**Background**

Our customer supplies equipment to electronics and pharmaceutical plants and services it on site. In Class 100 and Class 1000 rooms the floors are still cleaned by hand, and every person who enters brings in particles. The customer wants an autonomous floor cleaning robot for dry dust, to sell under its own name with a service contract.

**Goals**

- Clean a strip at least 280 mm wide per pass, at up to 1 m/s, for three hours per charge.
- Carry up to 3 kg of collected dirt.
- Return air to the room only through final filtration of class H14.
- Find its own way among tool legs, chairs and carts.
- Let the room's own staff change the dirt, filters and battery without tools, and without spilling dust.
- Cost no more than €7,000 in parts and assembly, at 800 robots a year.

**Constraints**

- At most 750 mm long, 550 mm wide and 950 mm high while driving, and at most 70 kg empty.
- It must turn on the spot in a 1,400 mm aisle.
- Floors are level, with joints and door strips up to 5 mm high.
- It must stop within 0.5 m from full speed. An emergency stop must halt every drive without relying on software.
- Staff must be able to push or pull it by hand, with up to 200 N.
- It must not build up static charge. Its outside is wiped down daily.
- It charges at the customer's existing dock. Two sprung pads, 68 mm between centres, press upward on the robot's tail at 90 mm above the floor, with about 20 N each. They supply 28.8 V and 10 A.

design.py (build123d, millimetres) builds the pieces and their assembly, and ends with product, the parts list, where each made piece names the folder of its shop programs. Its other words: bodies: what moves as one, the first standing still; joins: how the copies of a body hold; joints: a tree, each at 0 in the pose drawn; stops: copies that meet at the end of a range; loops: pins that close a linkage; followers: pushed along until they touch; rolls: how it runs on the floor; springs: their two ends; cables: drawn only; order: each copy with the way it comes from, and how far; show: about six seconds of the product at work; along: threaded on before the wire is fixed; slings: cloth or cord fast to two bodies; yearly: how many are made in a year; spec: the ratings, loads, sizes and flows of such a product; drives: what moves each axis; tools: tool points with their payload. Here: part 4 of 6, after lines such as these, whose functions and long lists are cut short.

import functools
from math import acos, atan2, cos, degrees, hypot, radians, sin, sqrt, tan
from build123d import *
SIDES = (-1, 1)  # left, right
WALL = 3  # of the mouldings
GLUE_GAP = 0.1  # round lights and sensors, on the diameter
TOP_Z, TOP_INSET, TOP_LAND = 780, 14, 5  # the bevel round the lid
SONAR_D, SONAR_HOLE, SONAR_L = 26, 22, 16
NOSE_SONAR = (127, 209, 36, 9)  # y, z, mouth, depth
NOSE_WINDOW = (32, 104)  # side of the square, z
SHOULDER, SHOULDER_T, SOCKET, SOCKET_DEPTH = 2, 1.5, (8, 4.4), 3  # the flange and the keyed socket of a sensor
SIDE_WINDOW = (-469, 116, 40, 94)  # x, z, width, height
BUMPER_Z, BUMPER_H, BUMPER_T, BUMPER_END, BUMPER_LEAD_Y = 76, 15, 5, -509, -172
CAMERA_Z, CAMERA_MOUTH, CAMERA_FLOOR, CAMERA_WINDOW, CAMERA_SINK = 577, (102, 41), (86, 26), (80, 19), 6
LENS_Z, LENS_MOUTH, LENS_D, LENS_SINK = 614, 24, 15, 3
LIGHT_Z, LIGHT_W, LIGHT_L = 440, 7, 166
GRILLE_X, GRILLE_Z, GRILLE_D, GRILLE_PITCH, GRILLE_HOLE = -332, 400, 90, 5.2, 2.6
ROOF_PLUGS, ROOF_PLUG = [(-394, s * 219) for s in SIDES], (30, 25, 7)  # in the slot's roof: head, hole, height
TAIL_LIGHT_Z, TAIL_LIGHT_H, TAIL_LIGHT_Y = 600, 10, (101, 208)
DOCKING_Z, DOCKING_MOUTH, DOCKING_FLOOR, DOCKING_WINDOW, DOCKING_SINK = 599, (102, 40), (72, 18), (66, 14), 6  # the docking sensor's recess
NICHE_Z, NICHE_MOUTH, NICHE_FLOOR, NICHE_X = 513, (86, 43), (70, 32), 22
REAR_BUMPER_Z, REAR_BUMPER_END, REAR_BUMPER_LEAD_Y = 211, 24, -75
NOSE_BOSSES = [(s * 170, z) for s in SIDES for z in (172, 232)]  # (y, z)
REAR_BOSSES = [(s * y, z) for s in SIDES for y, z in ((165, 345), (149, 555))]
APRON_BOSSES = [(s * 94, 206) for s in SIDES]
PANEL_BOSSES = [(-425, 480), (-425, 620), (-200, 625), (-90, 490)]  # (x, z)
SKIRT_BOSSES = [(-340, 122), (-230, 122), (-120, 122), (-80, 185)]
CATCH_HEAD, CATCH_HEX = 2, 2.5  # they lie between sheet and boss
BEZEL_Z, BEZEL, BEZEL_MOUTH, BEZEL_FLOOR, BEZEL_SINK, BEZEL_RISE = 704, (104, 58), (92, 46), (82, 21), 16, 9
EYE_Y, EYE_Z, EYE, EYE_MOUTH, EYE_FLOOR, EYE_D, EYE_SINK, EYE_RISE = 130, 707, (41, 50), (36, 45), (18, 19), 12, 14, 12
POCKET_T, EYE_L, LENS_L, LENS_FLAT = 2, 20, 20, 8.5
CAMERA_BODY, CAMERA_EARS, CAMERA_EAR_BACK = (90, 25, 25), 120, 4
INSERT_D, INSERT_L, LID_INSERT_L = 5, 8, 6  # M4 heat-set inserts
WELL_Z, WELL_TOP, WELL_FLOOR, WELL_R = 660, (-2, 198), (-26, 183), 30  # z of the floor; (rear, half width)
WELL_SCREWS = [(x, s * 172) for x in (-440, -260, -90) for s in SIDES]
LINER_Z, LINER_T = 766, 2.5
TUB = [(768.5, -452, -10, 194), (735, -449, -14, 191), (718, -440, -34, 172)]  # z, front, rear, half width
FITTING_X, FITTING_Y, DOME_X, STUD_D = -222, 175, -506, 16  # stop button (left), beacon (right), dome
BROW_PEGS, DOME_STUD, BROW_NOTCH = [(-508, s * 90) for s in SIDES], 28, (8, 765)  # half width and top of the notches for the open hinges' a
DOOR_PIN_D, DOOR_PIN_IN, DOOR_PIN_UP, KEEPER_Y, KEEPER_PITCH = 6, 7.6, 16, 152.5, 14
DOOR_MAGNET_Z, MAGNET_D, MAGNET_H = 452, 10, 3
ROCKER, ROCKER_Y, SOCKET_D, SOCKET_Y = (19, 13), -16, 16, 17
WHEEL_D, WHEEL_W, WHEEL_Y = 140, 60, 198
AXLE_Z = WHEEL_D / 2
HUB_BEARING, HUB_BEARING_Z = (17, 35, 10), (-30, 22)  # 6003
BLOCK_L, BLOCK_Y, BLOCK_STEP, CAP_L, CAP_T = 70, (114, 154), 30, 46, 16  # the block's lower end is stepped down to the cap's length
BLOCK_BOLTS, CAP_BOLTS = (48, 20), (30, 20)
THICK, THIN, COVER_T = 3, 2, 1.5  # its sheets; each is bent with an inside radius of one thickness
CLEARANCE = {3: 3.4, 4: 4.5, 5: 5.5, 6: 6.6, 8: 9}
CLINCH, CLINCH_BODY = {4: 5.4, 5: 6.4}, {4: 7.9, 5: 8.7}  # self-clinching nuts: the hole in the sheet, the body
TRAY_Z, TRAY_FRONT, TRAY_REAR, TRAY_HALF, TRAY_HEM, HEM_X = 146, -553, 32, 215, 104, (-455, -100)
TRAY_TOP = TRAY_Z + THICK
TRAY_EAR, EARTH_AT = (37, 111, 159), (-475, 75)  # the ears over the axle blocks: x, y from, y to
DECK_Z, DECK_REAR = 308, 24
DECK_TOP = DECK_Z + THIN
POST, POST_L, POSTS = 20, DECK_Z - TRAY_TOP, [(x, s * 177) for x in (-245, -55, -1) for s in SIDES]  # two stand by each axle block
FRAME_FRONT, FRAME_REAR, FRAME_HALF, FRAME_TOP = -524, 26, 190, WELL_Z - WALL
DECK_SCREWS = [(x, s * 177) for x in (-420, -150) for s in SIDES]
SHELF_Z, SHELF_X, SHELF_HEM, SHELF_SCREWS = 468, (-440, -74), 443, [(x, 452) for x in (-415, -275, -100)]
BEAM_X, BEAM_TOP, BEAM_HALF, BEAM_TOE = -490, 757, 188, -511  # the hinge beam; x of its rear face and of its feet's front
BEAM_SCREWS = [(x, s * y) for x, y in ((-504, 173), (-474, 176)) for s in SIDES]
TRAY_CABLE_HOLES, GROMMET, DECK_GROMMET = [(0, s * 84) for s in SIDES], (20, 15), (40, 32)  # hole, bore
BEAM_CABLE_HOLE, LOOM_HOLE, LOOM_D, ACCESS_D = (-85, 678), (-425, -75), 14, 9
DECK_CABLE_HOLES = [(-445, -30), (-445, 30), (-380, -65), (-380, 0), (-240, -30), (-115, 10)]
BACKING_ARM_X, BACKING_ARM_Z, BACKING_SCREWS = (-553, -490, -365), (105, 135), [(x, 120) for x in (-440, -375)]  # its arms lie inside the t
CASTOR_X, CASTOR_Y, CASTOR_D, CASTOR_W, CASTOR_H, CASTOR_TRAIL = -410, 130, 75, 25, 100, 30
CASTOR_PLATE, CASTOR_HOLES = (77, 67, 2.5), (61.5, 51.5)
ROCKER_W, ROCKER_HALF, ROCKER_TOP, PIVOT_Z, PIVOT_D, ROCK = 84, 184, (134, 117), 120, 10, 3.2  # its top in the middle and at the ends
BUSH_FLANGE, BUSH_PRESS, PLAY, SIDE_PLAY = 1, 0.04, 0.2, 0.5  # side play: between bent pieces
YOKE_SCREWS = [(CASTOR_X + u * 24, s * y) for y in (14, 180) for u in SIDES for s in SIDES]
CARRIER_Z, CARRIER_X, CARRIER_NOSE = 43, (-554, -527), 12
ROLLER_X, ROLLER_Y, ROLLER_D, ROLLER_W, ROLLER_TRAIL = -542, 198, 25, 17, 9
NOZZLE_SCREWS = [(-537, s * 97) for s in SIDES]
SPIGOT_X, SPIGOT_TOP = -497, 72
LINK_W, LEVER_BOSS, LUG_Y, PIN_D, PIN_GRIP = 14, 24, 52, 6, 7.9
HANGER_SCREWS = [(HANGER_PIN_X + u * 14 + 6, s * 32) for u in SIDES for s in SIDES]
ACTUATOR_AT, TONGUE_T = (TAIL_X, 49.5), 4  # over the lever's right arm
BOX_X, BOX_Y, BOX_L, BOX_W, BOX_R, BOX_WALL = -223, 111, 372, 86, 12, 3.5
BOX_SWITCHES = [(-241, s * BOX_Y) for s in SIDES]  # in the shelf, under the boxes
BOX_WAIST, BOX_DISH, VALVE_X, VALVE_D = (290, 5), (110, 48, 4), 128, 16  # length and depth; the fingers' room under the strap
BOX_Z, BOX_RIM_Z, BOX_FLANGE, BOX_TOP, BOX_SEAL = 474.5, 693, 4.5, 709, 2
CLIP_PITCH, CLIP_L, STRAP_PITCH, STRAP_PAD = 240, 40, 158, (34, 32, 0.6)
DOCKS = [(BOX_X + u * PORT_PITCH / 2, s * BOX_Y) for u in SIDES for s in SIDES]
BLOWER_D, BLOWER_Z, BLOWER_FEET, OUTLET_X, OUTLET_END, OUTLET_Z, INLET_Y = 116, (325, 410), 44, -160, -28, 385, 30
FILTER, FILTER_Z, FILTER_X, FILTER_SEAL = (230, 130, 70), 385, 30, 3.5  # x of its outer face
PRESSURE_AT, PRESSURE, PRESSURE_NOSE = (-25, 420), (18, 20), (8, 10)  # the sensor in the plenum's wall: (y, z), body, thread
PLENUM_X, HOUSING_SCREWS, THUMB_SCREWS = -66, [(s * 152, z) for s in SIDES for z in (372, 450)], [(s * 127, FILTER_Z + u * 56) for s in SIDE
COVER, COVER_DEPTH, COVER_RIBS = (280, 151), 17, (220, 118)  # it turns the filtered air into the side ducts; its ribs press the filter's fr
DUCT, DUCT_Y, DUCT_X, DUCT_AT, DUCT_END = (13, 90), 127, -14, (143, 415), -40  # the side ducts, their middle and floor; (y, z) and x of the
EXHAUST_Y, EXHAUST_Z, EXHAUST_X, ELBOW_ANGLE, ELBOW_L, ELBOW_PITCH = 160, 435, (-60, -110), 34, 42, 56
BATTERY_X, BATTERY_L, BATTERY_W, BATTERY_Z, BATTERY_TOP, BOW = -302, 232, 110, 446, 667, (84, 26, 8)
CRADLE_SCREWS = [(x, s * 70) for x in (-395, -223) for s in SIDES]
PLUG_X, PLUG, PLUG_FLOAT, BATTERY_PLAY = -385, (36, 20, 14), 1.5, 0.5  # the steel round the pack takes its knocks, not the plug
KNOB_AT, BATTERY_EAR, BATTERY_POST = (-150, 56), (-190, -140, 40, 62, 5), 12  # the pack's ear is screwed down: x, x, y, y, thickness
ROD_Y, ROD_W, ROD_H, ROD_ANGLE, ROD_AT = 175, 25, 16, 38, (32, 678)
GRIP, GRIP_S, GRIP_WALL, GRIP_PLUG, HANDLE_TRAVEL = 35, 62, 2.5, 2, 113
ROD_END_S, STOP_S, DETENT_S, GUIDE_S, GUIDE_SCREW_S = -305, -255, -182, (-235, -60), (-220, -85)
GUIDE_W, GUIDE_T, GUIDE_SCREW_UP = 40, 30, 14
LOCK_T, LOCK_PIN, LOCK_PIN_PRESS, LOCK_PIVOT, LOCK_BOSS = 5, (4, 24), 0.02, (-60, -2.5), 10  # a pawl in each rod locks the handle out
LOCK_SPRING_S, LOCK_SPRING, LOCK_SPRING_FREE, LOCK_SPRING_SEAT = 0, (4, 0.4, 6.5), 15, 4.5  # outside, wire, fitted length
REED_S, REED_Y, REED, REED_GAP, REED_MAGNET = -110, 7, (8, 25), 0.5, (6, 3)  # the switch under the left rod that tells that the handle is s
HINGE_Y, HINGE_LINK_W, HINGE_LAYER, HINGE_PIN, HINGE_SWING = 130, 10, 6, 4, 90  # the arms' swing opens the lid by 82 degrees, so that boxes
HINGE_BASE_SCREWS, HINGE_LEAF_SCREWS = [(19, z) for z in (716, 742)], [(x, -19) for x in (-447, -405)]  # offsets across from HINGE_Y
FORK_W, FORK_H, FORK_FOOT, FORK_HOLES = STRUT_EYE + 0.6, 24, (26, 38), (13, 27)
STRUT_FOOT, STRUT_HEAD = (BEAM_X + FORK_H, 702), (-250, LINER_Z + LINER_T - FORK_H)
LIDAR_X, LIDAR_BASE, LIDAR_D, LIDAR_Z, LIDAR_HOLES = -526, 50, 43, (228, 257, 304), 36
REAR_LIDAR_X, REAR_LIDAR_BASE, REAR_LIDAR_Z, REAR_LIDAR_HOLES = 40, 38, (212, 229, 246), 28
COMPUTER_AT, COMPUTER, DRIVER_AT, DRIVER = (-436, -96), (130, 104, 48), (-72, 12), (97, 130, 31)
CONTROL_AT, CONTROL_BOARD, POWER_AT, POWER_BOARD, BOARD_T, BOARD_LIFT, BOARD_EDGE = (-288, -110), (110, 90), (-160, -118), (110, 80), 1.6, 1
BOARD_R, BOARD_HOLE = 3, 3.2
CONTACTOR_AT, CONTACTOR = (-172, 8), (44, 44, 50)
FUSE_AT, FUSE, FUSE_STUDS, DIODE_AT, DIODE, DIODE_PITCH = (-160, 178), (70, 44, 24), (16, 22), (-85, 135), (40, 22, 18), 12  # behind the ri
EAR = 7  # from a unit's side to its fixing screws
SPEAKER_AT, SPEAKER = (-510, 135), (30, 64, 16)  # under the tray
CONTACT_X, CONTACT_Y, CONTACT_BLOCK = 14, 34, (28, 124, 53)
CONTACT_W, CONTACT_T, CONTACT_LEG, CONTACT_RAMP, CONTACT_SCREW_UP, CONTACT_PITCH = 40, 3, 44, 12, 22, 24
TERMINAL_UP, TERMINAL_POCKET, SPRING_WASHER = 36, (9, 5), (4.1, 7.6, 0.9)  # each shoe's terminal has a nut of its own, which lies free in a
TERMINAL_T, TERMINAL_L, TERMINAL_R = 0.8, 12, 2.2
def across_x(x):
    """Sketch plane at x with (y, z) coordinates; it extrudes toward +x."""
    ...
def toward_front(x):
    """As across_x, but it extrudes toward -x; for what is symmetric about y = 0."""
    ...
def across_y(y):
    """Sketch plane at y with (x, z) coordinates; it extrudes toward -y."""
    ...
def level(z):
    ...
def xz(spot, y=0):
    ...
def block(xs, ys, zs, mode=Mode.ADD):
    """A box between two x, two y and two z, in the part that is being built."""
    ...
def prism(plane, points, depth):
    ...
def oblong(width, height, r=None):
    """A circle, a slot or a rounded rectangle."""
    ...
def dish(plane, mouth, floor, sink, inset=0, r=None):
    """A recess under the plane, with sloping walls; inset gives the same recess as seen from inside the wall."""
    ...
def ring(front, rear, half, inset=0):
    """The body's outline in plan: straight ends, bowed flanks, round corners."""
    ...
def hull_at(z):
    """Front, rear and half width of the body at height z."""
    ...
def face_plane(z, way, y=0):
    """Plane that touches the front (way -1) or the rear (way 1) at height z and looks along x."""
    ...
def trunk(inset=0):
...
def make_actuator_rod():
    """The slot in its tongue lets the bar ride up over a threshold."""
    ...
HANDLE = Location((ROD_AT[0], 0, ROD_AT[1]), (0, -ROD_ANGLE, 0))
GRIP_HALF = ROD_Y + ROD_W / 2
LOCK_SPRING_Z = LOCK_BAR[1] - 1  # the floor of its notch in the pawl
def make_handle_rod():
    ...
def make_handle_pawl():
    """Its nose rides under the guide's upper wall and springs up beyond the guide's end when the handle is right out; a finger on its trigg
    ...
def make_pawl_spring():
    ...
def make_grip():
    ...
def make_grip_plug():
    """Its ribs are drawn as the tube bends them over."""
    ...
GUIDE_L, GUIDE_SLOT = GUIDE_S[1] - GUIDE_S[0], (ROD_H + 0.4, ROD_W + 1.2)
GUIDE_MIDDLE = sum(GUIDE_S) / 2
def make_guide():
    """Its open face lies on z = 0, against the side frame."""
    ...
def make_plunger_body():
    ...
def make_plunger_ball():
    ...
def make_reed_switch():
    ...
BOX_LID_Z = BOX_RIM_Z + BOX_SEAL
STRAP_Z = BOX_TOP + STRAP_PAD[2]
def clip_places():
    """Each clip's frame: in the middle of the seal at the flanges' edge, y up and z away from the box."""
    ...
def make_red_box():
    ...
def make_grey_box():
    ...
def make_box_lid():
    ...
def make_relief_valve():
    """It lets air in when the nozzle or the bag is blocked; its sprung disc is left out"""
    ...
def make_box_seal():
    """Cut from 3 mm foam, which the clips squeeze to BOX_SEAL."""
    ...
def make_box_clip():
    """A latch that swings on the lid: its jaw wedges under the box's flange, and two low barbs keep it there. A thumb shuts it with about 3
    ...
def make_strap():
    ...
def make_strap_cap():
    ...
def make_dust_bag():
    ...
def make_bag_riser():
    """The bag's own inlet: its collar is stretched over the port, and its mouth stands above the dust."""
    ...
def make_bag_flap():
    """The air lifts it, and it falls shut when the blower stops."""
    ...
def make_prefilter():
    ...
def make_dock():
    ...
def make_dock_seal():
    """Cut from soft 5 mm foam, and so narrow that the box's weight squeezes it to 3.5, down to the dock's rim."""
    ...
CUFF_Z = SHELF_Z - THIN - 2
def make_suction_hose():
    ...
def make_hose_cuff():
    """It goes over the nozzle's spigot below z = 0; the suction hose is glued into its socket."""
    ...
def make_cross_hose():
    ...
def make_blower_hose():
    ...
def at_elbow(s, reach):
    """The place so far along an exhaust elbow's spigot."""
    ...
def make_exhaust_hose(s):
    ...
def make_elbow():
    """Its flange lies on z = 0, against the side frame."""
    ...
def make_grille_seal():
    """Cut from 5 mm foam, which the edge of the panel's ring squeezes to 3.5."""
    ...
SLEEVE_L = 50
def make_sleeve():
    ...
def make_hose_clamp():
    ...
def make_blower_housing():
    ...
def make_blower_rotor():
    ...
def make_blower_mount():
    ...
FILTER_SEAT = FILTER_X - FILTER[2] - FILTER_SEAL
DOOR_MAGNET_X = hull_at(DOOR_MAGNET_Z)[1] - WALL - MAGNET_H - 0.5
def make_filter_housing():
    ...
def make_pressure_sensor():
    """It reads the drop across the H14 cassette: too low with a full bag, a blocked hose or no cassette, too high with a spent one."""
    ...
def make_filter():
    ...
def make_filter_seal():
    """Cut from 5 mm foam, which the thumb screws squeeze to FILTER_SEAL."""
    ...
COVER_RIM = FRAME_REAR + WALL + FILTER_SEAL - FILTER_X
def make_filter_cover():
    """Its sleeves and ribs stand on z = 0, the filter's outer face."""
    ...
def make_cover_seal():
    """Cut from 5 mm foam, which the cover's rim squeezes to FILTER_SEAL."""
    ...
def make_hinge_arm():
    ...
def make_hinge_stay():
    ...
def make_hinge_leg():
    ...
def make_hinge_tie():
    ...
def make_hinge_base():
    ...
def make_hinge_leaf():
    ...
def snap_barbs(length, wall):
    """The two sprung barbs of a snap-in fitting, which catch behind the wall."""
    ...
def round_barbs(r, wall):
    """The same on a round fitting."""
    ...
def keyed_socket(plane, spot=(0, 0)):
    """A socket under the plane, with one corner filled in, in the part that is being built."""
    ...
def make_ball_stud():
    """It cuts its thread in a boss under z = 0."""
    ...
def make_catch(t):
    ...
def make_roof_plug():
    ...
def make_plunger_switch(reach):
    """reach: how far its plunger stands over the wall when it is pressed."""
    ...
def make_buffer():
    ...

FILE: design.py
def make_panel_nut():
    with BuildPart() as nut:
        with BuildSketch():
            RegularPolygon(9.5, 6, major_radius=False)
            Circle(STUD_D / 2, mode=Mode.SUBTRACT)
        extrude(amount=-4)
    return nut.part


def on_stud(profile, length=12):
    """A fitting that stands on an M16 x 1 stud."""
    with BuildPart() as part:
        add(turned([(0, -length), (STUD_D / 2 - 0.6, -length), (STUD_D / 2, 0.6 - length), (STUD_D / 2, 0), *profile]))
    return part.part


def make_beacon_base():
    return on_stud([(23, 0), (23, 24), (0, 24)])


def make_beacon_lens():
    with BuildPart() as lens:
        add(turned([(0, 24), (22.5, 24), (22.5, 46, 17), (0, 46)]))
    return lens.part


def make_dome_ring():
    return on_stud([(25, 0), (24, 3, 1), (0, 3)], DOME_STUD)


def make_dome():
    with BuildPart() as dome:
        with Locations((0, 0, 1)):
            Sphere(20)
        split(bisect_by=level(3))
    return dome.part


def make_depth_camera():
    width, height, depth = CAMERA_BODY
    with BuildPart() as camera:
        extrude(oblong(width, height), -depth)
        extrude(level(-CAMERA_EAR_BACK) * oblong(CAMERA_EARS + 10, 12), -2)
        drill(level(-CAMERA_EAR_BACK), [(s * CAMERA_EARS / 2, 0) for s in SIDES], 3.4, -2)
        extrude(oblong(CAMERA_WINDOW[0] - 1, CAMERA_WINDOW[1] - 1), 1.8)  # its glass
    return camera.part


def make_colour_camera():
    """It is sealed in from behind; its flange stops on the wall, and the flat lies on the shell's ledge."""
    r, back = (LENS_D - GLUE_GAP) / 2, -WALL - SHOULDER_T
    with BuildPart() as camera:
        add(turned([(0, -LENS_L), (r, -LENS_L), (r, back), (r + 3, back), (r + 3, -WALL), (r, -WALL), (r, 0, 0.8), (r - 2, 0), (r - 2.4, -0.4), (0, -0.4)]))
        block((-r, r), (-LENS_FLAT, -2 * r), (back, -WALL), Mode.SUBTRACT)
        keyed_socket(level(-LENS_L).reverse())
    return camera.part


def make_cliff_sensor():
    """An M12 x 1 barrel, which a nut draws onto the floor of its pocket."""
    r = EYE_D / 2
    with BuildPart() as sensor:
        add(turned([(0, -EYE_L), (r - 0.6, -EYE_L), (r, 0.6 - EYE_L), (r, 0), (r + 2, 0), (r + 2, 1.2, 0.6), (r - 1, 1.2), (r - 1.4, 0.8), (0, 0.8)]))
        keyed_socket(level(-EYE_L).reverse())
    return sensor.part


def make_sonar():
    r, rim = (SONAR_HOLE - GLUE_GAP) / 2, SONAR_D / 2
    with BuildPart() as sonar:
        add(turned([(0, -SONAR_L), (r - 1, -SONAR_L), (r, 1 - SONAR_L), (r, 0), (rim, 0), (rim - 0.8, 1), (r - 2.5, 1), (r - 3, 0.5), (0, 0.5)]))
        add(round_barbs(r, WALL))
        keyed_socket(level(-SONAR_L).reverse())
    return sonar.part


WINDOW_DEPTH, WINDOW_SOCKET, WALL_SOCKET_UP = WALL + 9, WALL + 5.5, 39


def make_window_sensor(width, height, r=3, sideways=True, bed=GLUE_GAP):
    """An infrared module behind its own dark pane; it is sealed in from behind, against its flange."""
    with BuildPart() as sensor:
        extrude(oblong(width - GLUE_GAP, height - GLUE_GAP, r), -WALL - bed)
        extrude(level(-WALL - bed) * oblong(width + 2 * SHOULDER, height + 2 * SHOULDER, r), -SHOULDER_T)
        extrude(level(-WALL) * oblong(width - 2 * SHOULDER, height - 2 * SHOULDER, 0.5), WALL - WINDOW_DEPTH)
        if sideways:
            for u in SIDES:
                keyed_socket(Plane((u * (width / 2 - SHOULDER), 0, -WINDOW_SOCKET), (0, 1, 0), (u, 0, 0)))
        else:
            keyed_socket(Plane((0, WALL_SOCKET_UP, -WINDOW_DEPTH), (1, 0, 0), (0, 0, -1)))
    return sensor.part


def light_strip(spot, size, r, x):
    """A lens that follows the skin, on a flange that is sealed to the wall from behind."""
    def layer(face, inset):
        with BuildPart() as part:
            extrude(across_x(x) * Pos(*spot) * face, 70)
            add(trunk(inset), mode=Mode.INTERSECT)
        return part.part
    with BuildPart() as strip:
        add(layer(oblong(size[0] - GLUE_GAP, size[1] - GLUE_GAP, r), 0))
        add(layer(oblong(*(side + 2 * SHOULDER * (side == min(size)) for side in size), 2), WALL + GLUE_GAP))
        add(trunk(5), mode=Mode.SUBTRACT)
    return strip.part


def make_front_light():
    return light_strip((0, LIGHT_Z), (LIGHT_W, LIGHT_L), 2, -600)


def make_tail_light(s):
    return light_strip((s * sum(TAIL_LIGHT_Y) / 2, TAIL_LIGHT_Z), (TAIL_LIGHT_Y[1] - TAIL_LIGHT_Y[0], TAIL_LIGHT_H), None, 0)


def bumper(z, end, way):
    with BuildPart() as strip:
        for out, mode in ((BUMPER_T, Mode.ADD), (0.1, Mode.SUBTRACT)):
            loft([level(h) * ring(*hull_at(h), -out) for h in (z - BUMPER_H / 2, z + BUMPER_H / 2)], ruled=True, mode=mode)
        split(bisect_by=Plane((end, 0, 0), z_dir=(way, 0, 0)))
    return strip.part


def make_front_bumper():
    return bumper(BUMPER_Z, BUMPER_END, -1)


def make_rear_bumper():
    return bumper(REAR_BUMPER_Z, REAR_BUMPER_END, 1)


def make_lidar(base, d, heights, screws, heads=()):
    low, middle, top = heights
    with BuildPart() as lidar:
        extrude(level(low) * oblong(base, base, 3), middle - low)
        waist = middle + 0.6 * (top - middle)
        add(turned([(0, middle), (d / 2 - 1, middle), (d / 2 - 1, waist), (d / 2, waist + 1), (d / 2, top, 2), (0, top)]))
        drill(level(low), screws, 3, 8)
        for spot in heads:  # the screws of its case
            add(Pos(*spot, middle) * make_screw("button", 2.5, 4))
    return lidar.part


def make_main_switch():
    with BuildPart() as switch:
        Box(ROCKER[0] + 2, ROCKER[1] + 2, 2, align=(Align.CENTER, Align.CENTER, Align.MIN))
        Box(*ROCKER, 17, align=(Align.CENTER, Align.CENTER, Align.MAX))
        add(snap_barbs(ROCKER[0], WALL))
        add(prism(across_y(5), [(-8, 2), (8, 2), (8, 5), (0, 3), (-8, 2.5)], 10))
    return switch.part


def make_charge_socket():
    with BuildPart() as socket:
        add(on_stud([(10, 0), (10, 2), (8, 2), (8, 7), (6, 7), (6, 0), (0, 0)]))
        with Locations((0, 0, 2.5)), PolarLocations(3, 3):
            Cylinder(1, 5)
    return socket.part


def make_magnet(d, height):
    with BuildPart() as magnet:
        rod(d, 0, height)
        chamfer(magnet.edges().filter_by(GeomType.CIRCLE), 0.2)
    return magnet.part



def make_battery():
    with BuildPart() as battery:
        extrude(level(BATTERY_Z) * oblong(BATTERY_L, BATTERY_W, 6), BATTERY_TOP - BATTERY_Z)
        chamfer(battery.faces().sort_by(Axis.Z)[0].edges(), 3)
        fillet(battery.faces().sort_by(Axis.Z)[-1].edges(), 1.5)
        with Locations((PLUG_X - BATTERY_X, 0, BATTERY_Z)):  # its blind-mate socket, whose contacts float, and room for the plug's screws
            Box(PLUG[1] + 2 * PLUG_FLOAT, PLUG[0] + 2 * PLUG_FLOAT, 2 * PLUG[2], mode=Mode.SUBTRACT)
            Box(12, PLUG[0] + 4 * EAR, 10, mode=Mode.SUBTRACT)
        x0, x1, y0, y1, t = BATTERY_EAR
        add(prism(level(WELL_Z), [(x0 - BATTERY_X, y0), (x1 - BATTERY_X, y0, 6), (x1 - BATTERY_X, y1, 6), (x0 - BATTERY_X, y1, 6)], t))
        drill(level(WELL_Z), [(KNOB_AT[0] - BATTERY_X, KNOB_AT[1])], CLEARANCE[5], t)
        drill(level(BATTERY_TOP), [(u * BOW[0] / 2, 0) for u in SIDES], BOW[2], -10)
    return battery.part


def make_battery_bow():
    length, height, d = BOW
    with BuildPart() as bow:
        with BuildLine() as line:
            FilletPolyline(*[(u * length / 2, 0, BATTERY_TOP + v) for u, v in ((-1, -10), (-1, height - d / 2), (1, height - d / 2), (1, -10))], radius=10)
        with BuildSketch(Plane((-length / 2, 0, BATTERY_TOP - 10))):
            Circle(d / 2)
        sweep(path=line.wire())
    return bow.part


def make_battery_plug():
    with BuildPart() as plug:
        block((-PLUG[1] / 2, PLUG[1] / 2), (-PLUG[0] / 2, PLUG[0] / 2), (-14, PLUG[2] + THIN))
        chamfer(plug.faces().sort_by(Axis.Z)[-1].edges(), 2)
        extrude(oblong(PLUG[1] + 4, PLUG[0] + 4 * EAR, 4), -3)
        drill(Plane.XY, [(0, y) for _, y in PLUG_SCREWS], 4.5, -3)
    return plug.part


def unit(size, pair=False, fins=0):
    """A cased unit on a foot plate with its fixing holes."""
    with BuildPart() as part:
        extrude(oblong(size[0], size[1], 3), size[2])
        extrude(oblong(size[0] + 4 * EAR * pair, size[1] + 4 * EAR * (not pair), 3), 2)
        drill(Plane.XY, ears((0, 0), size, pair), 4.5, 2)
        if fins:
            with Locations((0, 0, size[2])), GridLocations(0, (size[1] - 8) / fins, 1, fins):
                Box(size[0], 5, 16, mode=Mode.SUBTRACT)
    return part.part


def sockets(size, x, spots, width=14, height=10):
    """Plain sockets on a unit's end face."""
    for y, z in spots:
        block((x * size[0] / 2, x * (size[0] / 2 + 5)), (y - width / 2, y + width / 2), (z - height / 2, z + height / 2))


COMPUTER_PORTS = [(y, z) for z in (14, 30) for y in (-38, -19, 0, 19, 38)]
DRIVER_PORTS = [(y, 22) for y in (-45, -15, 15, 45)]


def make_computer():
    with BuildPart() as computer:
        add(unit(COMPUTER, fins=11))
        for end in SIDES:
            sockets(COMPUTER, end, COMPUTER_PORTS[5 * (end < 0):])
    return computer.part


def make_servo_driver():
    with BuildPart() as driver:
        add(unit(DRIVER, fins=13))
        for end in SIDES:
            sockets(DRIVER, end, DRIVER_PORTS, 22)
    return driver.part


def make_contactor():
    with BuildPart() as contactor:
        add(unit(CONTACTOR, True))
        with Locations((0, 0, CONTACTOR[2] + 4)), GridLocations(24, 24, 2, 2):
            Cylinder(5, 8)
    return contactor.part


def make_fuse_holder():
    with BuildPart() as holder:
        add(unit(FUSE, True))
        with Locations((0, 0, FUSE[2] + 3)), GridLocations(*FUSE_STUDS, 4, 2):  # the outer row for both fuses, the inner on the return bar
            Cylinder(5, 6)
        block((-FUSE_STUDS[0] / 2, FUSE_STUDS[0] / 2), (FUSE_STUDS[1] / 2 - 4, FUSE_STUDS[1] / 2 + 4), (FUSE[2], FUSE[2] + 1.5))  # the battery bar joins both fuses
    return holder.part


def make_diode_module():
    with BuildPart() as module:
        add(unit(DIODE, True))
        with Locations((0, 0, DIODE[2] + 2)), GridLocations(DIODE_PITCH, 0, 3, 1):
            Cylinder(4, 4)
    return module.part


def make_speaker():
    with BuildPart() as speaker:
        extrude(oblong(*SPEAKER[:2], 4), SPEAKER[2])
        extrude(oblong(12, SPEAKER[1] + 4 * EAR), 2)
        drill(Plane.XY, [(0, z - SPEAKER_AT[1]) for _, z in SPEAKER_SCREWS], 4.5, 2)
        add(dish(level(SPEAKER[2]), (24, 56), (14, 46), 5), mode=Mode.SUBTRACT)
    return speaker.part


def circuit_board(size):
    with BuildPart() as board:
        extrude(oblong(*size, BOARD_R), BOARD_T)
        drill(Plane.XY, corners((0, 0), size, BOARD_EDGE), BOARD_HOLE, BOARD_T)
    return board.part


def make_control_board():
    return circuit_board(CONTROL_BOARD)

def make_power_board():
    return circuit_board(POWER_BOARD)


CONTACT_FRONT, CONTACT_Z = CONTACT_X - CONTACT_BLOCK[0] / 2, TRAY_Z - CONTACT_BLOCK[2]  # the block's lower front edge
CONTACT_SCREWS = [(s * CONTACT_Y + u * CONTACT_PITCH / 2, CONTACT_Z + CONTACT_SCREW_UP) for s in SIDES for u in SIDES]
TERMINAL_SCREWS = [(s * CONTACT_Y, CONTACT_Z + TERMINAL_UP) for s in SIDES]
CONTACT_BLOCK_HOLES, CONTACT_BLOCK_SINK, CONTACT_BLOCK_EDGE = [(x - CONTACT_X, y) for x, y in CONTACT_BLOCK_SCREWS], (8, 41), CONTACT_T


def make_contact_block():
    """It hangs under the tray from z = 0, where the dock's tongue reaches it."""
    length, width, height = CONTACT_BLOCK
    with BuildPart() as part:
        Box(length, width, height, align=(Align.CENTER, Align.CENTER, Align.MAX))
        chamfer(part.faces().sort_by(Axis.Z)[0].edges(), CONTACT_BLOCK_EDGE)  # room for the shoes' bends
        drill(Plane.XY, CONTACT_BLOCK_HOLES, CLEARANCE[4], -height)
        drill(level(-height), CONTACT_BLOCK_HOLES, *CONTACT_BLOCK_SINK)
        with Locations(toward_front(-length / 2)), Locations(*[(y, z - TRAY_Z) for y, z in CONTACT_SCREWS]):
            add(tapped_hole(4), mode=Mode.SUBTRACT)
        with Locations(toward_front(-length / 2)), Locations(*[(y, z - TRAY_Z) for y, z in TERMINAL_SCREWS]):
            r, depth = TERMINAL_POCKET[0] / 2, TERMINAL_POCKET[1]
            add(turned([(0, 0), (r, 0), (r, -depth), (0, -depth - 0.6 * r)]), mode=Mode.SUBTRACT)
    return part.part


def make_charge_contact():
    """A shoe round the block's lower front edge. The robot backs onto the dock, whose springs run up the ramp onto the smooth sole."""
    t, heel = CONTACT_T, CONTACT_BLOCK[0] + 1
    with BuildPart() as contact:
        add(folded(across_y(CONTACT_W / 2), [(-t / 2, CONTACT_LEG), (-t / 2, -t / 2), (heel, -t / 2), (heel + CONTACT_RAMP, CONTACT_RAMP - t / 2)], CONTACT_W, t))
        drill(across_x(0), [(u * CONTACT_PITCH / 2, CONTACT_SCREW_UP) for u in SIDES], CLEARANCE[4], -t)
        drill(across_x(0), [(0, TERMINAL_UP)], CLINCH[4], -t)  # terminal, spring washer, screw and nut clamp only metal
    return contact.part


def make_ring_terminal():
    with BuildPart() as terminal:
        extrude(taper((0, 0), 8.5, (TERMINAL_L - 4, 0), 3), TERMINAL_T)
        with Locations(across_x(TERMINAL_L)), Locations((0, TERMINAL_R)):
            Cylinder(TERMINAL_R, 5.5, align=(Align.CENTER, Align.CENTER, Align.MAX))
        rod(4.3, 0, TERMINAL_T, Mode.SUBTRACT)
    return terminal.part


# ==== Standard parts; a screw's shank points to -z

def make_screw(kind, d, length):
    head, high = {"cap": (1.5 * d + 1, d), "button": (1.9 * d if d < 6 else 1.75 * d, 0.55 * d), "pan": (1.9 * d, 0.83 * d), "thumb": (16, 3.5)}[kind]
    point = (0.1 * d, 0.8 * d) if kind == "pan" else (0.4 * d, 0.1 * d)
    crown = {"cap": [(head / 2, high - 0.1 * d), (head / 2 - 0.1 * d, high)], "button": [(head / 2, 0.15 * high), (0.45 * head, 0.4 * high), (0.22 * head, high)],
             "pan": [(head / 2, 0.55 * high), (0.33 * head, high)], "thumb": [(head / 2, high - 0.4), (head / 2 - 0.4, high)]}[kind]
    with BuildPart() as screw:
        add(turned([(0, -length), (point[0], -length), (d / 2, point[1] - length), (d / 2, 0), (head / 2, 0), *crown, (0, high)]))
        if kind != "thumb":
            with BuildSketch(level(high)):
                if kind == "pan":
                    Rectangle(d, 0.2 * d)
                    Rectangle(0.2 * d, d)
                else:
                    RegularPolygon((0.4 if kind == "cap" else 0.31) * d, 6, major_radius=False)
            extrude(amount=-0.55 * high, mode=Mode.SUBTRACT)
    return screw.part


def make_nut(d, flats, height, dome=0, collar=0):
    """dome, collar: the height over all of a dome nut, or of a lock nut with its nylon ring."""
    with BuildPart() as nut:
        with BuildSketch():
            RegularPolygon(flats / 2, 6, major_radius=False)
        extrude(amount=height)
        if dome:
            add(turned([(0, height), (flats / 2 - 0.3, height), (flats / 2 - 0.3, dome, flats / 2 - 0.6), (0, dome)]))
        if collar:
            add(turned([(0, height), (0.47 * flats, height), (0.4 * flats, collar), (0, collar)]))
        rod(d, 0, dome - 4 if dome else collar or height, Mode.SUBTRACT)
    return nut.part


def make_clinch_nut(d):
    with BuildPart() as nut:
        rod(CLINCH_BODY[d], 0, 2)
        rod(CLINCH[d], -0.9, 0)
        rod(d, -0.9, 2, Mode.SUBTRACT)
    return nut.part


def make_spring_washer():
    """Drawn pressed flat."""
    bore, outside, t = SPRING_WASHER
    with BuildPart() as washer:
        rod(outside, 0, t)
        rod(bore, 0, t, Mode.SUBTRACT)
        block((-outside, 0), (-0.2, 0.2), (0, t), Mode.SUBTRACT)
    return washer.part


def make_dowel(d, length):
    with BuildPart() as dowel:
        rod(d, 0, length)
        chamfer(dowel.edges().filter_by(GeomType.CIRCLE), 0.4)
    return dowel.part


def make_insert(length):
    with BuildPart() as insert:
        rod(INSERT_D, -length, 0)
        rod(4, -length, 0, Mode.SUBTRACT)
    return insert.part


def make_grommet(hole, bore, t):
    r, inner = hole / 2, bore / 2
    with BuildPart() as grommet:
        add(turned([(inner, 2, 0.4), (2 * r - inner, 2, 0.8), (2 * r - inner, 0, 0.8), (r, 0), (r, -t), (r + 0.8, -t), (r - 0.5, -t - 2), (inner, -t - 2, 0.4)]))
    return grommet.part


def make_cable_tie():
    with BuildPart() as tie:
        rod(LOOM_D + 2.4, 0, 3.6)
        block((0, LOOM_D / 2 + 5.2), (-3.2, 3.2), (0, 5))
        rod(LOOM_D, 0, 5, Mode.SUBTRACT)
    return tie.part


def make_standoff():
    with BuildPart() as standoff:
        with BuildSketch():
            RegularPolygon(2.75, 6, major_radius=False)
        extrude(amount=BOARD_LIFT)
        rod(3, -6, 0)
        rod(3, BOARD_LIFT - 7, BOARD_LIFT, Mode.SUBTRACT)
    return standoff.part


# ==== Placing

def on(plane, spots, way=1):
    """Places on a plane, with z along its normal (way 1) or against it (way -1)."""
    return [plane.location * Pos(u, v) * Rot(180 * (way < 0), 0, 0) for u, v in spots]


def on_flanks(y, spots, way=1):
    """Places (x, z) at -y and then at +y, with z outward (way 1) or inward (way -1)."""
    return [place for s in SIDES for place in on(across_y(s * y), spots, -s * way)]


def aim(point, way, x=None):
    return Plane(origin=point, x_dir=x, z_dir=way).location


X, Y, Z, NX, NY, NZ = (1, 0, 0), (0, 1, 0), (0, 0, 1), (-1, 0, 0), (0, -1, 0), (0, 0, -1)
ROD_WAY = (cos(radians(ROD_ANGLE)), 0, sin(radians(ROD_ANGLE)))
ROD_UP, ROD_DOWN = (-ROD_WAY[2], 0, ROD_WAY[0]), (ROD_WAY[2], 0, -ROD_WAY[0])
HUBS = [aim((0, s * WHEEL_Y, AXLE_Z), (0, s, 0), X) for s in SIDES]
CASTORS = [Location((CASTOR_X, s * CASTOR_Y, CASTOR_H), (0, 0, 180)) for s in SIDES]
ROLLERS = [Pos(ROLLER_X, s * ROLLER_Y, CARRIER_Z) for s in SIDES]
LINK_PINS = on_flanks(LUG_Y + THICK, BAR_PINS + HANGER_PINS) + on(across_y(LUG_Y + THICK), PUSH_PINS, -1)
STRUT_PINS = on(across_y(-FORK_W / 2 - THIN), [STRUT_FOOT, STRUT_HEAD])
FORKS = [aim((BEAM_X, 0, STRUT_FOOT[1]), X, NZ), aim((STRUT_HEAD[0], 0, LINER_TOP), NZ, X)]
PIVOT = aim((CASTOR_X + YOKE_HALF + THICK, 0, PIVOT_Z), X, Z)
HINGES = [Pos(0, s * HINGE_Y, 0) for s in SIDES]
BOXES = [Pos(BOX_X, s * BOX_Y, 0) for s in SIDES]
CLIPS = [box * place.location for box in BOXES for place in clip_places()]
STRAP_ENDS = [box * Pos(u * STRAP_PITCH / 2, 0, STRAP_Z) for box in BOXES for u in SIDES]
RODS = [HANDLE * Pos(0, s * ROD_Y, 0) for s in SIDES]
LOCK_SPRINGS = [place * Pos(LOCK_SPRING_S, 0, LOCK_SPRING_Z) for place in RODS]
PLUNGERS = [HANDLE * Pos(DETENT_S, s * ROD_Y, -GUIDE_SLOT[0] / 2) for s in SIDES]
KEEPERS = [(s * KEEPER_Y, DOOR_AXIS_Z) for s in SIDES]
BEZEL_PLACE = brow_plane(0, BEZEL_Z).location * BEZEL_SIGHT
EYES = [brow_plane(s * EYE_Y, EYE_Z).location for s in SIDES]
CLIFFS = [eye * EYE_SIGHT for eye in EYES]
CAMERAS = [CAMERA_PLANE.location, BEZEL_PLACE * Pos(0, 0, -POCKET_T)]
DOCKING_PLACE = face_plane(DOCKING_Z, 1).offset(-DOCKING_SINK).location
REED_PLACE = RODS[0] * Pos(REED_S, REED_Y, -GUIDE_SLOT[0] / 2 - REED_GAP)
PRESSURE_PLACE = aim((PLENUM_X, *PRESSURE_AT), X, Y)
ELBOWS = [aim((GRILLE_X, s * (FRAME_HALF - THIN), GRILLE_Z), (0, -s, 0), ELBOW_WAY) for s in SIDES]
COVER_PLACE = aim((FILTER_X, 0, FILTER_Z), X, Y)
TERMINALS = [aim((CONTACT_FRONT - CONTACT_T, *spot), NX, way) for spot, way in zip(TERMINAL_SCREWS, (NY, Y))] + [aim((*EARTH_AT, TRAY_Z), NZ, NX)]
STOP_PLACE, BEACON_PLACE, DOME_PLACE = Pos(FITTING_X, -FITTING_Y, TOP_Z), Pos(FITTING_X, FITTING_Y, TOP_Z), Pos(DOME_X, 0, TOP_Z)
SOCKET_PLACE, SWITCH_PLACE = on(across_x(NICHE_X), [(SOCKET_Y, NICHE_Z), (ROCKER_Y, NICHE_Z)])
BOARD_Z = TRAY_TOP + BOARD_LIFT
HOSE_CLAMPS = [Pos(*DOCKS[3], CUFF_Z - 10), *[Pos(*dock, CUFF_Z - 10) for dock in DOCKS[:3]], Pos(*BLOWER_AT, CUFF_Z - SLEEVE_L + 10),
               aim((OUTLET_X, OUTLET_END - 10, OUTLET_Z), Y, Z), aim((PLENUM_X - 12, INLET_Y, OUTLET_Z), X, Z), Pos(SPIGOT_X, 0, SPIGOT_TOP - 12),
               *[place for s in SIDES for place in (aim((DUCT_END + 10, s * DUCT_AT[0], DUCT_AT[1]), X, Z), aim(at_elbow(s, ELBOW_L - 10), ELBOW_WAY, (ELBOW_WAY[2], 0, -ELBOW_WAY[0])))]]
LOOM_TIES = [aim((BEAM_X - THICK - 2, *BEAM_CABLE_HOLE), NX, Z), aim((*LOOM_HOLE, TUB[-1][0] + LINER_T + 2), Z, X)]


def frame_nuts(s):
    def own(spots, k):
        return [spot for spot in spots if s * spot[k] > 0]
    return (on(level(DECK_TOP + THIN), own(DECK_SCREWS, 1)) + on(level(FRAME_TOP - THIN), own(WELL_SCREWS + BEAM_SCREWS, 1), -1) + on(across_x(FRAME_REAR - THIN), own(HOUSING_SCREWS, 0), -1)
            + on(across_y(s * FRAME_HALF), ELBOW_SCREWS, -s))


NUTS = {  # the self-clinching nuts of each sheet, on the side away from the screw
    "Base tray": on(level(TRAY_Z), UNIT_SCREWS + ACTUATOR_SCREWS, -1) + on(level(TRAY_TOP), UNDER_SCREWS),
    "Beam yoke": on(level(TRAY_Z - THICK), YOKE_SCREWS, -1),
    "Link hanger": on(level(TRAY_Z - THICK), HANGER_SCREWS, -1),
    "Bumper beam": on_flanks(TRAY_HALF - 2 * THICK, BACKING_SCREWS, -1),
    "Left frame": frame_nuts(-1),
    "Right frame": frame_nuts(1),
    "Shelf": on(level(SHELF_Z - THIN), DOCK_FIXINGS + CRADLE_SCREWS, -1) + on_flanks(FRAME_HALF - 2 * THIN, SHELF_SCREWS, -1),
    "Battery cradle": on(level(BATTERY_Z), PLUG_SCREWS),
    "Hinge beam": on(across_x(BEAM_X - THICK), FOOT_SCREWS, -1),
    "Lid spine": on(level(SPINE_TOP), hinge_spots(HINGE_LEAF_SCREWS, False) + HEAD_SCREWS),
}

if __name__ == "__main__":
    m3x6, m3x8, m4x6, m4x8, m4x10, m4x12, m5x10, m6x16, m8x16 = (make_screw("button", d, length) for d, length in ((3, 6), (3, 8), (4, 6), (4, 8), (4, 10), (4, 12), (5, 10), (6, 16), (8, 16)))
    m4x20, stop_screw, m6x30, m8x20 = (make_screw("cap", d, length) for d, length in ((4, 20), (5, 10), (6, 30), (8, 20)))
    shell_screw, small_screw, m4_clinch, m5_clinch = make_screw("pan", 4.2, 13), make_screw("pan", 2.9, 9.5), make_clinch_nut(4), make_clinch_nut(5)
    thumb_screw, m6_nut, m8_nut = make_screw("thumb", 4, 25), make_nut(6, 10, 5.2, collar=7), make_nut(8, 13, 6.8, collar=9.2)
    dome_nut, panel_nut, deck_grommet, cable_tie = make_nut(6, 10, 4.8, dome=12), make_panel_nut(), make_grommet(*DECK_GROMMET, THIN), make_cable_tie()
    insert, standoff, grommet, magnet, buffer = make_insert(INSERT_L), make_standoff(), make_grommet(*GROMMET, THICK), make_magnet(MAGNET_D, MAGNET_H), make_buffer()
    post, axle_block, axle_cap, rocker_stop, pivot_bush = make_post(), make_axle_block(), make_axle_cap(), make_rocker_stop(), make_bush(PIVOT_D, 7, 18)
    hub_shaft, hub_stator, hub_encoder, hub_rotor, hub_seal, tyre = make_hub_shaft(), make_hub_stator(), make_hub_encoder(), make_hub_rotor(), make_hub_seal(), make_tyre()
    outer_cover, inner_cover, inner_ring, outer_ring = make_hub_outer_cover(), make_hub_inner_cover(), make_hub_bearing_inner(), make_hub_bearing_outer()
    castor_plate, castor_swivel, castor_tread = make_castor_plate(), make_castor_fork(), make_castor_wheel()
    roller_stem, roller_fork, roller_wheel = make_roller_stem(), make_roller_fork(), make_roller_wheel()
    link_bush, link_pin, link_clip = make_bush(PIN_D, 4, 12), make_link_pin(), make_e_clip(5, 11, 0.7)
    handle_rod, grip_plug, guide, plunger_body, plunger_ball = make_handle_rod(), make_grip_plug(), make_guide(), make_plunger_body(), make_plunger_ball()
    handle_pawl, pawl_spring, pawl_pin, spring_washer = make_handle_pawl(), make_pawl_spring(), make_dowel(*LOCK_PIN), make_spring_washer()
    box_switch, switch_nut = make_plunger_switch(BOX_Z - SHELF_Z), make_nut(8, 13, 4)
    box_lid, box_seal, box_clip, strap, strap_cap = make_box_lid(), make_box_seal(), make_box_clip(), make_strap(), make_strap_cap()
    dock, dock_seal, hose_clamp, blower_mount = make_dock(), make_dock_seal(), make_hose_clamp(), make_blower_mount()
    hinge_base, hinge_arm, hinge_stay, hinge_leg, hinge_tie, hinge_leaf = make_hinge_base(), make_hinge_arm(), make_hinge_stay(), make_hinge_leg(), make_hinge_tie(), make_hinge_leaf()
    sonar, depth_camera, eye_bezel, eye, side_window = make_sonar(), make_depth_camera(), make_eye_bezel(), make_cliff_sensor(), make_window_sensor(*SIDE_WINDOW[2:], sideways=False, bed=0.5)
    door_keeper, charge_contact, lid_insert, strut_bracket, strut_pin = make_door_keeper(), make_charge_contact(), make_insert(LID_INSERT_L), make_strut_bracket(), make_strut_pin()
    ball_stud, panel_catch, skirt_catch, roof_plug, eye_nut = make_ball_stud(), make_catch(THIN), make_catch(THICK), make_roof_plug(), make_nut(EYE_D, 18, 6)
    elbow, grille_seal, relief_valve, ring_terminal = make_elbow(), make_grille_seal(), make_relief_valve(), make_ring_terminal()
    front_lidar = make_lidar(LIDAR_BASE, LIDAR_D, LIDAR_Z, [(x - LIDAR_X, y) for x, y in LIDAR_SCREWS], corners((0, 0), (LIDAR_BASE, LIDAR_BASE), 4))
    rear_lidar = make_lidar(REAR_LIDAR_BASE, REAR_LIDAR_BASE - 2, REAR_LIDAR_Z, [(x - REAR_LIDAR_X, y) for x, y in REAR_LIDAR_SCREWS])

    assembly = Compound(children=[
        Location() * make_base_tray(),  # Base tray-1
        *[place * m4_clinch for place in NUTS["Base tray"]],  # Base tray nut
        *[place * grommet for place in on(level(TRAY_TOP), TRAY_CABLE_HOLES)],  # Tray grommet
        *[place * skirt_catch for place in on_flanks(TRAY_HALF, SKIRT_BOSSES)],  # Skirt catch
        *[place * post for place in on(level(TRAY_TOP), POSTS)],  # Post
        *[place * m6x16 for place in on(level(TRAY_Z), POSTS, -1) + on(level(DECK_TOP + THIN), POSTS)],  # Post screw
        *[Pos(0, s * sum(BLOCK_Y) / 2, AXLE_Z + 0.5) * axle_block for s in SIDES],  # Axle block
        *[place * m8x20 for place in on(level(TRAY_TOP), BLOCK_SCREWS)],  # Block screw
        *[Pos(0, s * sum(BLOCK_Y) / 2, AXLE_Z - 0.5) * axle_cap for s in SIDES],  # Axle cap
        *[place * m6x30 for s in SIDES for place in on(level(AXLE_Z - 0.5 - CAP_T), corners((0, s * sum(BLOCK_Y) / 2), CAP_BOLTS), -1)],  # Cap screw
        *[hub * hub_shaft for hub in HUBS],  # Hub shaft
        *[hub * hub_stator for hub in HUBS],  # Hub stator
        *[hub * hub_encoder for hub in HUBS],  # Hub encoder
        *[hub * Pos(0, 0, z) * inner_ring for hub in HUBS for z in HUB_BEARING_Z],  # Hub bearing inner ring
        *[hub * Pos(0, 0, z) * outer_ring for hub in HUBS for z in HUB_BEARING_Z],  # Hub bearing outer ring
        *[hub * hub_rotor for hub in HUBS],  # Hub rotor
        *[hub * outer_cover for hub in HUBS],  # Hub outer cover
        *[hub * inner_cover for hub in HUBS],  # Hub inner cover
        *[hub * hub_seal for hub in HUBS],  # Hub seal
        *[hub * tyre for hub in HUBS],  # Tyre
        Location() * make_beam_yoke(),  # Beam yoke-1
        *[place * m5_clinch for place in NUTS["Beam yoke"]],  # Beam yoke nut
        *[place * m5x10 for place in on(level(TRAY_TOP), YOKE_SCREWS + HANGER_SCREWS)],  # Hanger screw
        Location() * make_rocking_beam(),  # Rocking beam-1
        *[aim((CASTOR_X + u * ROCKER_W / 2, 0, PIVOT_Z), (u, 0, 0)) * pivot_bush for u in SIDES],  # Pivot bush
        PIVOT * make_pivot_pin(),  # Pivot pin-1
        PIVOT * Pos(0, 0, -PIVOT_GRIP - 1.05) * make_e_clip(8, 16, 1),  # Pivot clip-1
        *[place * rocker_stop for place in on(level(TRAY_Z - THICK), ROCKER_STOPS)],  # Rocker stop
        *[place * m6_nut for place in on(level(TRAY_TOP), ROCKER_STOPS)],  # Rocker stop nut
        *[place * castor_plate for place in CASTORS],  # Castor plate
        *[place * castor_swivel for place in CASTORS],  # Castor fork
        *[place * castor_tread for place in CASTORS],  # Castor wheel
        *[place * m8x16 for place in on(level(CASTOR_H - CASTOR_PLATE[2]), CASTOR_BOLTS, -1)],  # Castor screw
        *[place * m8_nut for place in on(level(CASTOR_H + THICK), CASTOR_BOLTS)],  # Castor nut
        Location() * make_link_hanger(),  # Link hanger-1
        *[place * m5_clinch for place in NUTS["Link hanger"]],  # Link hanger nut
        Location() * make_lift_lever(),  # Lift lever-1
        Location(xz(HANGER_PINS[0]), (0, LINK_SLOPE, 0)) * make_lower_link(),  # Lower link-1
        *[place * link_bush for place in on_flanks(LINK_Y, BAR_PINS + HANGER_PINS) + on(across_y(LINK_Y), PUSH_PINS[:1], -1)],  # Link bush
        across_y(LUG_Y + THICK).location * make_push_link(),  # Push link-1
        *[place * link_pin for place in LINK_PINS],  # Link pin
        *[place * Pos(0, 0, -PIN_GRIP - 0.75) * Rot(0, 0, 90) * link_clip for place in LINK_PINS],  # Link clip
        Location() * make_carrier(),  # Carrier-1
        Location() * make_nozzle(),  # Nozzle-1
        Location() * make_lip(),  # Lip-1
        *[place * insert for place in on(level(CARRIER_Z), NOZZLE_SCREWS) + on(across_x(FILTER_X), THUMB_SCREWS)],  # Insert
        *[place * m4x8 for place in on(level(CARRIER_Z + THICK), NOZZLE_SCREWS)],  # Nozzle screw
        *[place * roller_stem for place in ROLLERS],  # Roller stem
        *[place * roller_fork for place in ROLLERS],  # Roller fork
        *[place * roller_wheel for place in ROLLERS],  # Roller wheel
        *[place * Pos(0, 0, THICK) * dome_nut for place in ROLLERS],  # Roller nut
        Location() * make_bumper_beam(),  # Bumper beam-1
        *[place * m5_clinch for place in NUTS["Bumper beam"]],  # Bumper beam nut
        *[place * m5x10 for place in on_flanks(TRAY_HALF, BACKING_SCREWS)],  # Bumper beam screw
        Pos(*ACTUATOR_AT, 0) * make_actuator_body(),  # Actuator body-1
        Pos(*ACTUATOR_AT, 0) * make_actuator_rod(),  # Actuator rod-1
        *[place * m4x10 for place in on(level(TRAY_TOP + 3), ACTUATOR_SCREWS)],  # Actuator screw
        Pos(*COMPUTER_AT, TRAY_TOP) * make_computer(),  # Computer-1
        Pos(*DRIVER_AT, TRAY_TOP) * make_servo_driver(),  # Servo driver-1
        Pos(*CONTACTOR_AT, TRAY_TOP) * make_contactor(),  # Contactor-1

        Pos(*FUSE_AT, TRAY_TOP) * make_fuse_holder(),  # Fuse block-1
        Pos(*DIODE_AT, TRAY_TOP) * make_diode_module(),  # Diode module-1
        *[place * m4x8 for place in on(level(TRAY_TOP + 2), UNIT_SCREWS)],  # Unit screw
        *[place * standoff for place in on(level(TRAY_TOP), BOARD_SCREWS)],  # Standoff
        Pos(*CONTROL_AT, BOARD_Z) * make_control_board(),  # Control board-1
        Pos(*POWER_AT, BOARD_Z) * make_power_board(),  # Power board-1
        *[place * m3x6 for place in on(level(BOARD_Z + BOARD_T), BOARD_SCREWS)],  # Board screw
        Pos(CONTACT_X, 0, TRAY_Z) * make_contact_block(),  # Contact block-1
        *[place * m4x20 for place in on(level(TRAY_Z - 12), CONTACT_BLOCK_SCREWS, -1)],  # Contact block screw
        *[Pos(CONTACT_FRONT, s * CONTACT_Y, CONTACT_Z) * charge_contact for s in SIDES],  # Charge contact
        *[place * ring_terminal for place in TERMINALS],  # Ring terminal
        *[place * m4x12 for place in on(across_x(CONTACT_FRONT - CONTACT_T), CONTACT_SCREWS, -1)],  # Contact screw
        *[place * m4_clinch for place in on(across_x(CONTACT_FRONT), TERMINAL_SCREWS)],  # Terminal nut
        *[seat * Pos(0, 0, TERMINAL_T) * spring_washer for seat in TERMINALS[:2]],  # Terminal washer
        *[seat * Pos(0, 0, TERMINAL_T + SPRING_WASHER[2]) * m4x8 for seat in TERMINALS[:2]],  # Terminal screw
        TERMINALS[2] * Pos(0, 0, TERMINAL_T) * m4x8,  # Earth screw-1
        Pos(LIDAR_X, 0, 0) * front_lidar,  # Front lidar-1
        Pos(REAR_LIDAR_X, 0, 0) * rear_lidar,  # Rear lidar-1
        *[place * m3x8 for place in on(level(LIDAR_Z[0] - THICK), LIDAR_SCREWS, -1) + on(level(REAR_LIDAR_Z[0] - THICK), REAR_LIDAR_SCREWS, -1)],  # Lidar screw
        Location() * make_deck(),  # Deck-1
        *[place * deck_grommet for place in on(level(DECK_TOP), DECK_CABLE_HOLES)],  # Deck grommet
        *[place * roof_plug for place in on(level(DECK_Z), ROOF_PLUGS, -1)],  # Roof plug
        Location() * make_left_frame(),  # Left frame-1
        *[place * m4_clinch for place in NUTS["Left frame"]],  # Left frame nut
        Location() * make_right_frame(),  # Right frame-1
        *[place * m4_clinch for place in NUTS["Right frame"]],  # Right frame nut
        *[place * panel_catch for place in on_flanks(FRAME_HALF, PANEL_BOSSES)],  # Panel catch
        *[place * elbow for place in ELBOWS],  # Exhaust elbow
        *[place * m4x8 for place in on_flanks(FRAME_HALF - THIN - WALL, ELBOW_SCREWS, -1)],  # Elbow screw
        *[place * grille_seal for place in on_flanks(FRAME_HALF, [(GRILLE_X, GRILLE_Z)])],  # Grille seal
        *[place * m4x8 for place in on(level(DECK_Z), DECK_SCREWS, -1)],  # Deck screw
        Location() * make_shelf(),  # Shelf-1
        *[place * m4_clinch for place in NUTS["Shelf"]],  # Shelf nut
        *[place * m4x8 for place in on_flanks(FRAME_HALF, SHELF_SCREWS)],  # Shelf screw
        Location() * make_battery_cradle(),  # Battery cradle-1
        *[place * m4_clinch for place in NUTS["Battery cradle"]],  # Battery cradle nut
        *[place * m4x8 for place in on(level(SHELF_Z + THIN), CRADLE_SCREWS)],  # Cradle screw
        Pos(PLUG_X, 0, BATTERY_Z - THIN) * make_battery_plug(),  # Battery plug-1
        *[place * m4x8 for place in on(level(BATTERY_Z - THIN - 3), PLUG_SCREWS, -1)],  # Plug screw
        Pos(BATTERY_X, 0, 0) * make_battery(),  # Battery-1
        Pos(BATTERY_X, 0, 0) * make_battery_bow(),  # Battery bow-1
        Pos(*KNOB_AT, SHELF_Z) * make_battery_post(),  # Battery post-1
        on(level(SHELF_Z - THIN), [KNOB_AT], -1)[0] * m4x12,  # Battery post screw-1
        Pos(*KNOB_AT, WELL_Z + BATTERY_EAR[4]) * make_screw("thumb", 4, 16),  # Battery knob-1
        *[place * dock for place in on(level(SHELF_Z), DOCKS)],  # Dock
        *[place * dock_seal for place in on(level(SHELF_Z + WALL), DOCKS)],  # Dock seal
        *[place * m4x8 for place in on(level(SHELF_Z + WALL), DOCK_FIXINGS)],  # Dock screw
        *[place * box_switch for place in on(level(SHELF_Z), BOX_SWITCHES)],  # Box switch
        *[place * switch_nut for place in on(level(SHELF_Z - THIN), BOX_SWITCHES, -1)],  # Box switch nut
        Pos(*BLOWER_AT, 0) * make_blower_housing(),  # Blower housing-1
        Pos(*BLOWER_AT, 0) * make_blower_rotor(),  # Blower rotor-1
        *[place * blower_mount for place in on(level(DECK_TOP), BLOWER_MOUNTS)],  # Blower mount
        *[place * m4x6 for place in on(level(DECK_Z), BLOWER_MOUNTS, -1)],  # Blower screw
        Location() * make_suction_hose(),  # Suction hose-1
        Pos(SPIGOT_X, 0, SPIGOT_TOP) * make_hose_cuff(),  # Nozzle cuff-1
        Location() * make_cross_hose(),  # Cross hose-1
        Pos(*BLOWER_AT, CUFF_Z - SLEEVE_L) * make_sleeve(),  # Inlet hose-1
        Location() * make_blower_hose(),  # Outlet hose-1
        Location() * make_exhaust_hose(-1),  # Left exhaust hose-1
        Location() * make_exhaust_hose(1),  # Right exhaust hose-1
        *[place * hose_clamp for place in HOSE_CLAMPS],  # Hose clamp
        Location() * make_filter_housing(),  # Filter housing-1
        *[place * m4x8 for place in on(across_x(FRAME_REAR + WALL), HOUSING_SCREWS)],  # Housing screw
        PRESSURE_PLACE * make_pressure_sensor(),  # Pressure sensor-1
        PRESSURE_PLACE * Pos(0, 0, WALL) * switch_nut,  # Pressure sensor nut-1
        aim((FILTER_SEAT, 0, FILTER_Z), X, Y) * make_filter_seal(),  # Filter seal-1
        COVER_PLACE * make_filter(),  # HEPA filter-1
        COVER_PLACE * Pos(0, 0, COVER_RIM - FILTER_SEAL) * make_cover_seal(),  # Cover seal-1
        COVER_PLACE * make_filter_cover(),  # Filter cover-1
        *[place * thumb_screw for place in on(across_x(FILTER_X + COVER_DEPTH), THUMB_SCREWS)],  # Thumb screw
        *[aim((DOOR_MAGNET_X, 0, DOOR_MAGNET_Z), way) * magnet for way in (NX, X)],  # Magnet
        BOXES[0] * make_grey_box(),  # Grey box-1
        BOXES[1] * make_red_box(),  # Red box-1
        BOXES[0] * box_lid,  # Grey box lid-1
        BOXES[1] * box_lid,  # Red box lid-1
        *[place * Pos(0, 0, BOX_LID_Z - 3) * box_seal for place in BOXES],  # Box seal
        *[place * box_clip for place in CLIPS[:4]],  # Grey clip
        *[place * box_clip for place in CLIPS[4:]],  # Red clip
        *[place * Pos(VALVE_X, 0, BOX_TOP) * relief_valve for place in BOXES],  # Relief valve
        *[place * Pos(0, 0, STRAP_Z) * strap for place in BOXES],  # Box strap
        *[place * strap_cap for place in STRAP_ENDS],  # Strap cap
        *[place * Pos(0, 0, 3) * shell_screw for place in STRAP_ENDS],  # Strap screw
        Pos(*DOCKS[2], BOX_Z) * make_prefilter(),  # Prefilter-1
        Pos(*DOCKS[3], BOX_Z) * make_dust_bag(),  # Dust bag-1
        Pos(*DOCKS[3], BOX_Z) * make_bag_riser(),  # Bag riser-1
        Pos(*DOCKS[3], BOX_Z) * make_bag_flap(),  # Bag flap-1
        *[aim(xz(along_rod(GUIDE_MIDDLE), s * (FRAME_HALF - THIN)), (0, s, 0), ROD_WAY) * guide for s in SIDES],  # Handle guide
        *[place * m4x12 for place in on_flanks(FRAME_HALF, GUIDE_SCREWS)],  # Guide screw
        *[place * plunger_body for place in PLUNGERS],  # Plunger body
        *[place * plunger_ball for place in PLUNGERS],  # Plunger ball
        REED_PLACE * make_reed_switch(),  # Handle switch-1
        RODS[0] * Pos(REED_S, REED_Y, -GUIDE_W / 2) * Rot(180, 0, 0) * switch_nut,  # Handle switch nut-1
        *[place * handle_rod for place in RODS],  # Handle rod
        RODS[0] * Pos(REED_S, REED_Y, PLAY - ROD_H / 2) * make_magnet(*REED_MAGNET),  # Handle magnet-1
        *[place * handle_pawl for place in RODS],  # Handle pawl
        *[place * pawl_spring for place in LOCK_SPRINGS],  # Pawl spring
        *[place * aim(xz(LOCK_PIVOT, -LOCK_PIN[1] / 2), Y) * pawl_pin for place in RODS],  # Pawl pin
        HANDLE * Pos(GRIP_S, 0, 0) * make_grip(),  # Grip-1
        *[HANDLE * aim((GRIP_S, s * GRIP_HALF, 0), (0, s, 0), X) * grip_plug for s in SIDES],  # Grip plug
        *[place * stop_screw for place in on_flanks(GRIP_HALF, [along_rod(STOP_S)])],  # Stop screw
        on(level(TRAY_Z), [SPEAKER_AT], -1)[0] * make_speaker(),  # Speaker-1
        *[place * m4x8 for place in on(level(TRAY_Z - 2), SPEAKER_SCREWS, -1)],  # Speaker screw
        Location() * make_nose(),  # Nose-1
        *[place * shell_screw for place in on(across_x(TRAY_FRONT + THICK), NOSE_BOSSES)],  # Nose screw
        Location() * make_front_bumper(),  # Front bumper-1
        face_plane(NOSE_WINDOW[1], -1).location * make_window_sensor(NOSE_WINDOW[0], NOSE_WINDOW[0]),  # Nose sensor-1
        *[flank_plane(*SIDE_WINDOW[:2], s).location * side_window for s in SIDES],  # Wall sensor
        *[face_plane(NOSE_SONAR[1], -1, s * NOSE_SONAR[0]).offset(-NOSE_SONAR[3]).location * sonar for s in SIDES],  # Nose sonar
        Location() * make_left_skirt(),  # Left skirt-1
        Location() * make_right_skirt(),  # Right skirt-1
        *[place * ball_stud for place in on_flanks(TRAY_HALF + CATCH_HEAD + CATCH_HEX, SKIRT_BOSSES, -1)],  # Skirt stud
        Location() * make_rear_shell(),  # Rear shell-1
        *[place * shell_screw for place in on(across_x(FRAME_REAR - THIN), REAR_BOSSES, -1) + on(across_x(TRAY_REAR - THICK), APRON_BOSSES, -1)],  # Rear screw
        Location() * make_rear_door(),  # Rear door-1
        *[aim((KEEPER_X, y, z), NX, Z) * door_keeper for y, z in KEEPERS],  # Door keeper
        *[place * small_screw for place in on(across_x(KEEPER_X - COVER_T), KEEPER_SCREWS, -1)],  # Keeper screw
        Location() * make_rear_bumper(),  # Rear bumper-1
        DOCKING_PLACE * make_window_sensor(*DOCKING_WINDOW, None),  # Dock sensor-1
        Location() * make_tail_light(-1),  # Left tail light-1
        Location() * make_tail_light(1),  # Right tail light-1
